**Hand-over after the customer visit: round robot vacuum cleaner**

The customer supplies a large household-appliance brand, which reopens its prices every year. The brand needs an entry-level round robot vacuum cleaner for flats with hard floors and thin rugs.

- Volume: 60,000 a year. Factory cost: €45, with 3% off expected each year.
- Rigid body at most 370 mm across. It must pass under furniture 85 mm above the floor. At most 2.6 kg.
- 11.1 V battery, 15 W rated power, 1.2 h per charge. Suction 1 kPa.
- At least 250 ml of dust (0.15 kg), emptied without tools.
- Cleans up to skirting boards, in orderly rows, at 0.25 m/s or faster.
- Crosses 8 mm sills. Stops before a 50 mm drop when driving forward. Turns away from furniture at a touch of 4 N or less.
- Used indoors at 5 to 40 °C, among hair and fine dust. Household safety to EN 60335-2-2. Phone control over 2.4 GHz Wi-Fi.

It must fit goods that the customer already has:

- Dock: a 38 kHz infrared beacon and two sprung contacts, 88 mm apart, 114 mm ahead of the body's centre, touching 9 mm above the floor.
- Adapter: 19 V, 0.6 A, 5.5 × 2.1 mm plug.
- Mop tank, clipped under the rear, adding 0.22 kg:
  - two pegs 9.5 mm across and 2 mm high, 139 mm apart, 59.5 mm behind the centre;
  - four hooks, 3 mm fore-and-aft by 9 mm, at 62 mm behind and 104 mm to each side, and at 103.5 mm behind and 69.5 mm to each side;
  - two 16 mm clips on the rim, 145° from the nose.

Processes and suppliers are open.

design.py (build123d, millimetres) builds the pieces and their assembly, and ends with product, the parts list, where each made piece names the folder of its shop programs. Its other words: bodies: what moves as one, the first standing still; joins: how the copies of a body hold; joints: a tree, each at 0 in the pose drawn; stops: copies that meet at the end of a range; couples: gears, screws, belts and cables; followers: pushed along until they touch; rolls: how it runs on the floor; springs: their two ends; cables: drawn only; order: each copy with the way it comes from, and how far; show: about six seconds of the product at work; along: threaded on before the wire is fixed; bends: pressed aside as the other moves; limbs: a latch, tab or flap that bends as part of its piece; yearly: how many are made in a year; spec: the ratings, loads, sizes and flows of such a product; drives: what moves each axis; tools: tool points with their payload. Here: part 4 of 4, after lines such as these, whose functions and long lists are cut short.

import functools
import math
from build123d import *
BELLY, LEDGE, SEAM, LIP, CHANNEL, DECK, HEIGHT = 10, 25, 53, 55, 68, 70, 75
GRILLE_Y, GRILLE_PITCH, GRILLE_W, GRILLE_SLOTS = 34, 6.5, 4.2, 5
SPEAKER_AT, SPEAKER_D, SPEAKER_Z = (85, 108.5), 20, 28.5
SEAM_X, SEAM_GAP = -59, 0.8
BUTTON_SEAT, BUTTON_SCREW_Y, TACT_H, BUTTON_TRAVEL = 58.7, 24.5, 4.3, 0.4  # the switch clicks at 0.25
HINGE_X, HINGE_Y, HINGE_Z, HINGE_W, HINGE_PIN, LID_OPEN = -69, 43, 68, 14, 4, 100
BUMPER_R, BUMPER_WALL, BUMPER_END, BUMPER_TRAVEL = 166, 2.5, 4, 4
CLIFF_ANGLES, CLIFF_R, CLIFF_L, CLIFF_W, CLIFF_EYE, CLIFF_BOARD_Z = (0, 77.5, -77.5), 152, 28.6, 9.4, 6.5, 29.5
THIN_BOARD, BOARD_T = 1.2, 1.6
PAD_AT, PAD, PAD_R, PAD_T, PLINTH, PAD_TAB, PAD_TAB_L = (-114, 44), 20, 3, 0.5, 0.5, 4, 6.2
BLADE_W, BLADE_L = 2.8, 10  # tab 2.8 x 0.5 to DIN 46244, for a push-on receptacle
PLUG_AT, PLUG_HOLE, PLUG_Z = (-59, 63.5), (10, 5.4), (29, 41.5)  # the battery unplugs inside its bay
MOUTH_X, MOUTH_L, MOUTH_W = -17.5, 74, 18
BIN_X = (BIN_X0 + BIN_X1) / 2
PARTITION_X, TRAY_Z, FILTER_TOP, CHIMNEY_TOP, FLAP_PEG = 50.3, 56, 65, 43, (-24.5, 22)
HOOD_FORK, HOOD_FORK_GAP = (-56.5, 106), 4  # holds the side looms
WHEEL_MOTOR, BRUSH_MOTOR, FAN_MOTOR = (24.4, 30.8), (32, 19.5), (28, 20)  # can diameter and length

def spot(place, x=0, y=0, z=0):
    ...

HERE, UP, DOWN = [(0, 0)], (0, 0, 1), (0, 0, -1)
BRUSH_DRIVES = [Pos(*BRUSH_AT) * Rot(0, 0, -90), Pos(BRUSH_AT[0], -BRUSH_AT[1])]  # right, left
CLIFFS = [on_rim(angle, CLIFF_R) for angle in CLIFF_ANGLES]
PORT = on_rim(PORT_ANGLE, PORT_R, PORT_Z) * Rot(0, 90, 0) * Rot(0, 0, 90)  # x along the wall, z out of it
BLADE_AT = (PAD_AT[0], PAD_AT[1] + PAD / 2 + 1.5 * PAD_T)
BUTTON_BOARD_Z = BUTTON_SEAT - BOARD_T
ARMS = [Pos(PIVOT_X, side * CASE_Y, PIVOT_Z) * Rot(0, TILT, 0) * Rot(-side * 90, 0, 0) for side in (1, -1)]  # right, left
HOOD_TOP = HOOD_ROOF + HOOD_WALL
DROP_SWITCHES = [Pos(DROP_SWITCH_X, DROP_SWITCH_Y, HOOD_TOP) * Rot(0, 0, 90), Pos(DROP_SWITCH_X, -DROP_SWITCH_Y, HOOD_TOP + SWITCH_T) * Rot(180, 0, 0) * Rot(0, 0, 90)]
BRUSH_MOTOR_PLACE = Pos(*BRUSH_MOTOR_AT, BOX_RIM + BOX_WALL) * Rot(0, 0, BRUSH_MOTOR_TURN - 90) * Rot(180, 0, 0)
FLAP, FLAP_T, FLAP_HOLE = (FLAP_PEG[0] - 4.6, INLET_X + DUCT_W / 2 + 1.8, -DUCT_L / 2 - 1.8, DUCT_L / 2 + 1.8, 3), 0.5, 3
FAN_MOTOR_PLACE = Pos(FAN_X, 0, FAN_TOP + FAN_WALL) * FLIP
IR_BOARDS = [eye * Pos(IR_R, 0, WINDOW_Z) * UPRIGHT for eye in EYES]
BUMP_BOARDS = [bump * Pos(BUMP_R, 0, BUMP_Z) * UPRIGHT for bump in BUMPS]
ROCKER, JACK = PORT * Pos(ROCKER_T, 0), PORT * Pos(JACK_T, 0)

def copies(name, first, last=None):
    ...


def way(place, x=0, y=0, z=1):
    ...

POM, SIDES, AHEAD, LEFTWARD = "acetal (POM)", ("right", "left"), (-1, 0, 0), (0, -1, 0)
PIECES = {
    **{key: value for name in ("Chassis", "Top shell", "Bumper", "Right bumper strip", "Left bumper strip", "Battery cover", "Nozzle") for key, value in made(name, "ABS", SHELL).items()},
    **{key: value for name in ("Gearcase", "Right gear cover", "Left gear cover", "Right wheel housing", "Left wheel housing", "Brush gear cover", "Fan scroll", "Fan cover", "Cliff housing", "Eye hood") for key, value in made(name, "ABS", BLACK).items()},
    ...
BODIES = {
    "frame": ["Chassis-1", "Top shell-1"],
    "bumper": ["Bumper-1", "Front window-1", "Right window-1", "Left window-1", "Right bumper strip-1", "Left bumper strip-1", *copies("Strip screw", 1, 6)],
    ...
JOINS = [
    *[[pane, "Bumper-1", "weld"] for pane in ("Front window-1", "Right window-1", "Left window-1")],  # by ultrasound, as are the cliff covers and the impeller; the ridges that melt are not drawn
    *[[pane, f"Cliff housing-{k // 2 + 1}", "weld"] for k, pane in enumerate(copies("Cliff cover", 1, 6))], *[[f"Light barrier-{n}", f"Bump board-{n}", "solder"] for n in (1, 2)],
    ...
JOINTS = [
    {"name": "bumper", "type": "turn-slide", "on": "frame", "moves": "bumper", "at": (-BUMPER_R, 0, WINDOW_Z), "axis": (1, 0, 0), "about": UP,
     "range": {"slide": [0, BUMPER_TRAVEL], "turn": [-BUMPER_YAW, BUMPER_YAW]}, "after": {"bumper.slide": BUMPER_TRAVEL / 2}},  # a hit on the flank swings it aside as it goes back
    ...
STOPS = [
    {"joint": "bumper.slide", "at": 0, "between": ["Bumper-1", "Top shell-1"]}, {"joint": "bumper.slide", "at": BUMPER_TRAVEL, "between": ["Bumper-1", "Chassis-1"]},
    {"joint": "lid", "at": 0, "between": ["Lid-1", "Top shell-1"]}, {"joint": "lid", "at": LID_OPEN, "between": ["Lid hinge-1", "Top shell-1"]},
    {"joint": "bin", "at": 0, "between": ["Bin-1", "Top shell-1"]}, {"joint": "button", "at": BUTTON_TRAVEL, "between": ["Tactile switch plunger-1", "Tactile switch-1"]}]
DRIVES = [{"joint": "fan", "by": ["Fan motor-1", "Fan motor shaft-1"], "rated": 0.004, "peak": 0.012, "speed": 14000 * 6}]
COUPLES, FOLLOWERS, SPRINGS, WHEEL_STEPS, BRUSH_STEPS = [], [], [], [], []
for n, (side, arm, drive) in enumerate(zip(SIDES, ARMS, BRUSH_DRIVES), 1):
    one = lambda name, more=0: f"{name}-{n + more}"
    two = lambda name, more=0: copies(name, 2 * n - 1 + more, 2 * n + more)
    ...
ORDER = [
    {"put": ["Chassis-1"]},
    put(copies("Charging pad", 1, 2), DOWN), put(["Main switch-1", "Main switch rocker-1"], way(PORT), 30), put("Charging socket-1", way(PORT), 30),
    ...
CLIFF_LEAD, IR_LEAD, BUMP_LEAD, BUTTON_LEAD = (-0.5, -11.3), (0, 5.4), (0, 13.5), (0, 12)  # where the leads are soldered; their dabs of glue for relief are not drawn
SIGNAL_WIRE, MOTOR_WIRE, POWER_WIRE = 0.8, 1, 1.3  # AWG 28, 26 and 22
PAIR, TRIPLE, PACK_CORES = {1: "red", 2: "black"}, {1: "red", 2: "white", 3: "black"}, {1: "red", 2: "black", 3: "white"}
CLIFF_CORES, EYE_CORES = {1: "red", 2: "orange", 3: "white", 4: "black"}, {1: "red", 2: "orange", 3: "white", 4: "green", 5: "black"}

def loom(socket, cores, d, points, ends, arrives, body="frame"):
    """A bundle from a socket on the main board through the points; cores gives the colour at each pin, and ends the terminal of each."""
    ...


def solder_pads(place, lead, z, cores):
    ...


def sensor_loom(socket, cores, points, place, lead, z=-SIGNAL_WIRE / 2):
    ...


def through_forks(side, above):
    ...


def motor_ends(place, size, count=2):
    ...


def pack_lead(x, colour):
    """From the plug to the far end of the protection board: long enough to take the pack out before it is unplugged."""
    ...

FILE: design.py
def side_looms(n):
    side, s, cliff = SIDES[n], (1, -1)[n], CLIFFS[n + 1]
    on = lambda *points: [(x, s * y, z) for x, y, z in points]
    fork = lambda z: [(HOOD_FORK[0], HOOD_FORK[1] + along, z) for along in (-8, 8)]
    to_cliff = [*on(*[(-50, 135, 57.5), (-34, 141.5, 56.5)] if s > 0 else [(-53, 130, 57.5)]), *[spot(cliff, -4.4, CLIFF_LEAD[1], z) for z in (48, 38)], spot(cliff, -2, CLIFF_LEAD[1], 34.6)]
    to_pad = [(-108, -11, 55), (-115, 6, 51), (-116, 42, 40)] if s > 0 else [(-108, -17, 54), (-115, -27, 48), (-116, -46, 37)]
    return [
        *loom(f"{side} wheel", dict(enumerate(("blue", "yellow", "green", "white", "red", "black"), 1)), MOTOR_WIRE, on((-81, 64, 55), (-70, 69.5, 50), (-57, 72, 40)),
              [spot(ARMS[n], -8.4, 1.5 * (k - 2.5), -WHEEL_MOTOR[1] - 7) for k in range(6)], (0, s, 0), f"{side} arm"),
        *loom(f"{side} wheel", {7: "blue", 8: "black"}, SIGNAL_WIRE, on((-74, 64, 56.5), (-58, 82, 57), (-40, 98, 61), (-28, 109, 63.5)),
              [(*spot(DROP_SWITCHES[n], x, -4)[:2], HOOD_TOP + 3.5) for x in (-5.08, 0)], DOWN),
        *sensor_loom(f"{side} cliff", CLIFF_CORES, [*on((-97, 53, 58), (-86, 66, 59.5), (-64, 84, 58.5), *fork(57.5)), *to_cliff], cliff, CLIFF_LEAD, CLIFF_BOARD_Z + THIN_BOARD),
        *sensor_loom(f"{side} side eye", EYE_CORES, on((-97, 62, 58), (-86, 70, 62), (-66, 85, 61.5), *fork(61), (-51, 134, 61), (-37, 141.5, 59.5)), IR_BOARDS[n + 2], IR_LEAD),
        *loom(f"{side} brush", PAIR, MOTOR_WIRE, on((-106, 46, 57), (-105, 60, 61), (-96, 75, 62.3)), motor_ends(BRUSH_DRIVES[n] * BRUSH_MOTOR_PLACE, BRUSH_MOTOR)[::s], (0, s, 0)),  # the left pair is crossed: the brushes counter-rotate
        *sensor_loom(f"{side} bump", TRIPLE, on((-109, 38, 56), (-113, 60, 56), (-109, 86, 56)), BUMP_BOARDS[n], BUMP_LEAD),
        *sensor_loom(f"{side} eye", EYE_CORES, on((-109, 25, 56), (-126, 29, 55.5), (-140, 32.3, 56)), IR_BOARDS[n], IR_LEAD),
        *loom("pads", {2 - n: PAIR[2 - n]}, MOTOR_WIRE, to_pad, on((*BLADE_AT, BELLY - PLINTH + PAD_T + BLADE_L)), DOWN)]  # its receptacle is not drawn


# Rails: VBAT, 11.1 V (12.6 V full) and up to 3 A, from the pack through a 3 A fuse at its socket and then the main switch; +3V3, 0.4 A, from a step-down converter
# on VBAT; LAMPS, +3V3 through a MOSFET, for the seven infrared lamps alone; VIN, 19 V 0.6 A, from the pads or the socket, each through a diode, then a 1 A fuse and
# a suppressor. An LT3652 on VIN charges the pack through the 3 A fuse, by itself and with the main switch on or off: 0.67 A, 12.55 V, thermistor and timer.
# Each wheel motor (0.8 A stalled) hangs on a DRV8871 bridge, and its encoder and drop switch on controller inputs, by the "wheel" looms. Brush motors (0.4 A, with a
# shunt that reports a jam), fan (0.7 A) and speaker have a MOSFET each, by the looms of their names. Cliff boards, infrared boards with their dock receivers, bump
# boards and the button go to controller inputs. The button stops the drives; the main switch cuts VBAT. The looms' plugs are not drawn
CABLES = [
    *side_looms(0), *side_looms(1),
    *loom("battery", PACK_CORES, POWER_WIRE, [(-66, 61.5, 55), (-60, 64.5, 49)], [(PLUG_AT[0] + 2.5 * (pin - 2), PLUG_AT[1], PLUG_Z[1]) for pin in PACK_CORES], DOWN),
    *[pack_lead(PLUG_AT[0] + 2.5 * (pin - 2), colour) for pin, colour in PACK_CORES.items()],
    *loom("switch", {1: "red", 2: "red"}, POWER_WIRE, [(-56, 65, 57), (-41, 83, 53), (-22, 85, 41), *through_forks(1, 2), (50, 89, 29.5), (58, 107, 35)], [spot(ROCKER, x, 0, -16.5) for x in (0, 5)], way(PORT)),
    *loom("socket", PAIR, MOTOR_WIRE, [(-46, 65, 58), (-38, 82, 59), (-19, 85, 46), *through_forks(1, 8), (45, 94, 36.5), (46.5, 117, 38)], [spot(JACK, x, 0, -13) for x in (0, 2.4)], way(PORT)),
    *loom("speaker", PAIR, SIGNAL_WIRE, [(-51, 65, 57.5), (-39.5, 82.5, 56), (-20.5, 85, 43.5), *through_forks(1, 5), (56, 87.5, 34), (73, 101, 39)], [(SPEAKER_AT[0] - 6.1, SPEAKER_AT[1] + y, SPEAKER_Z + 3.1) for y in (-1.1, 1.1)], DOWN),
    *loom("fan", {**PAIR, 3: "yellow"}, MOTOR_WIRE, [(-51, -66, 57), (-40, -83, 54), (-22, -85, 42), *through_forks(-1, 3), (58, -85, 37), (80, -73, 52), (104, -36, 60)], motor_ends(FAN_MOTOR_PLACE, FAN_MOTOR, 3), (0, 1, 0)),
    *sensor_loom("nose cliff", CLIFF_CORES, [(-110, 13, 58), (-132, 12, 54), (-147, 11, 45)], CLIFFS[0], CLIFF_LEAD, CLIFF_BOARD_Z + THIN_BOARD),
    *loom("button", TRIPLE, SIGNAL_WIRE, [(-82, 13, 56), (-90, 0, 56), (-88, -16, 55), (-78, -21, 54), (-70, -13, 53), (-66, 0, 52), (-60.5, 8, 52)],
          solder_pads(Pos(SEAM_X, 0), BUTTON_LEAD, BUTTON_BOARD_Z, TRIPLE), UP)]  # a loop, so that it is plugged in with the top shell lifted

product = {
    "name": "Round robot vacuum cleaner",
    "yearly": 60000,
    "pieces": PIECES, "bodies": BODIES, "joins": JOINS, "joints": JOINTS, "stops": STOPS, "couples": COUPLES, "followers": FOLLOWERS, "drives": DRIVES, "springs": SPRINGS,
    "bends": [["Bumper spring-1", "Bumper-1"], *[[tuft, "Scraper-1"] for tuft in copies("Tuft", 1, 6)]],  # the tufts also bend on the floor
    "limbs": [{"name": "flap", "of": "Inlet flap-1", "box": [[FLAP_PEG[0] + 3, -40, CHIMNEY_TOP - 1], [0, 40, CHIMNEY_TOP + 2]], "at": [FLAP_PEG[0] + 3, 0, CHIMNEY_TOP + FLAP_T], "axis": LEFTWARD, "range": [0, 45]}],
    "rolls": {"along": AHEAD, "wheels": [["right wheel", "Tyre-1"], ["left wheel", "Tyre-2"], ["roller", "Caster roller-1"]]},
    "tools": [{"on": "Bin-1", "at": (BIN_X, 0, CHIMNEY_TOP), "payload_kg": 0.37}],  # 0.15 of dust and 0.22 of water, whose clip-on tank under the rear is not drawn
    "cables": CABLES, "order": ORDER,
    "show": [
        {"move": {"button": BUTTON_TRAVEL}, "seconds": 0.3}, {"move": {"button": 0}, "seconds": 0.2},
        {"move": {"roll": 400, "right brush": 1440, "left brush": -1440, "fan": 7200}, "seconds": 2.2, "steady": True},
        {"move": {"bumper.slide": BUMPER_TRAVEL}, "seconds": 0.3},
        {"move": {"roll": 250, "bumper.slide": 0, "caster": 180, "right brush": 2160, "left brush": -2160, "fan": 10800}, "seconds": 1},
        {"move": {"lid": LID_OPEN}, "seconds": 1}, {"move": {"bin": 55}, "seconds": 1}],
    "spec": {"size": [330, 330, HEIGHT], "grams": 2330, "volts": 11.1, "watts": 15, "run_hours": 1.2,
             "flows": [{"of": "air", "bar": 0.01, "in": (MOUTH_X, 0, BELLY + 2), "out": (140, GRILLE_Y + GRILLE_PITCH, LEDGE), "open": {"flap": 45}}]},
}
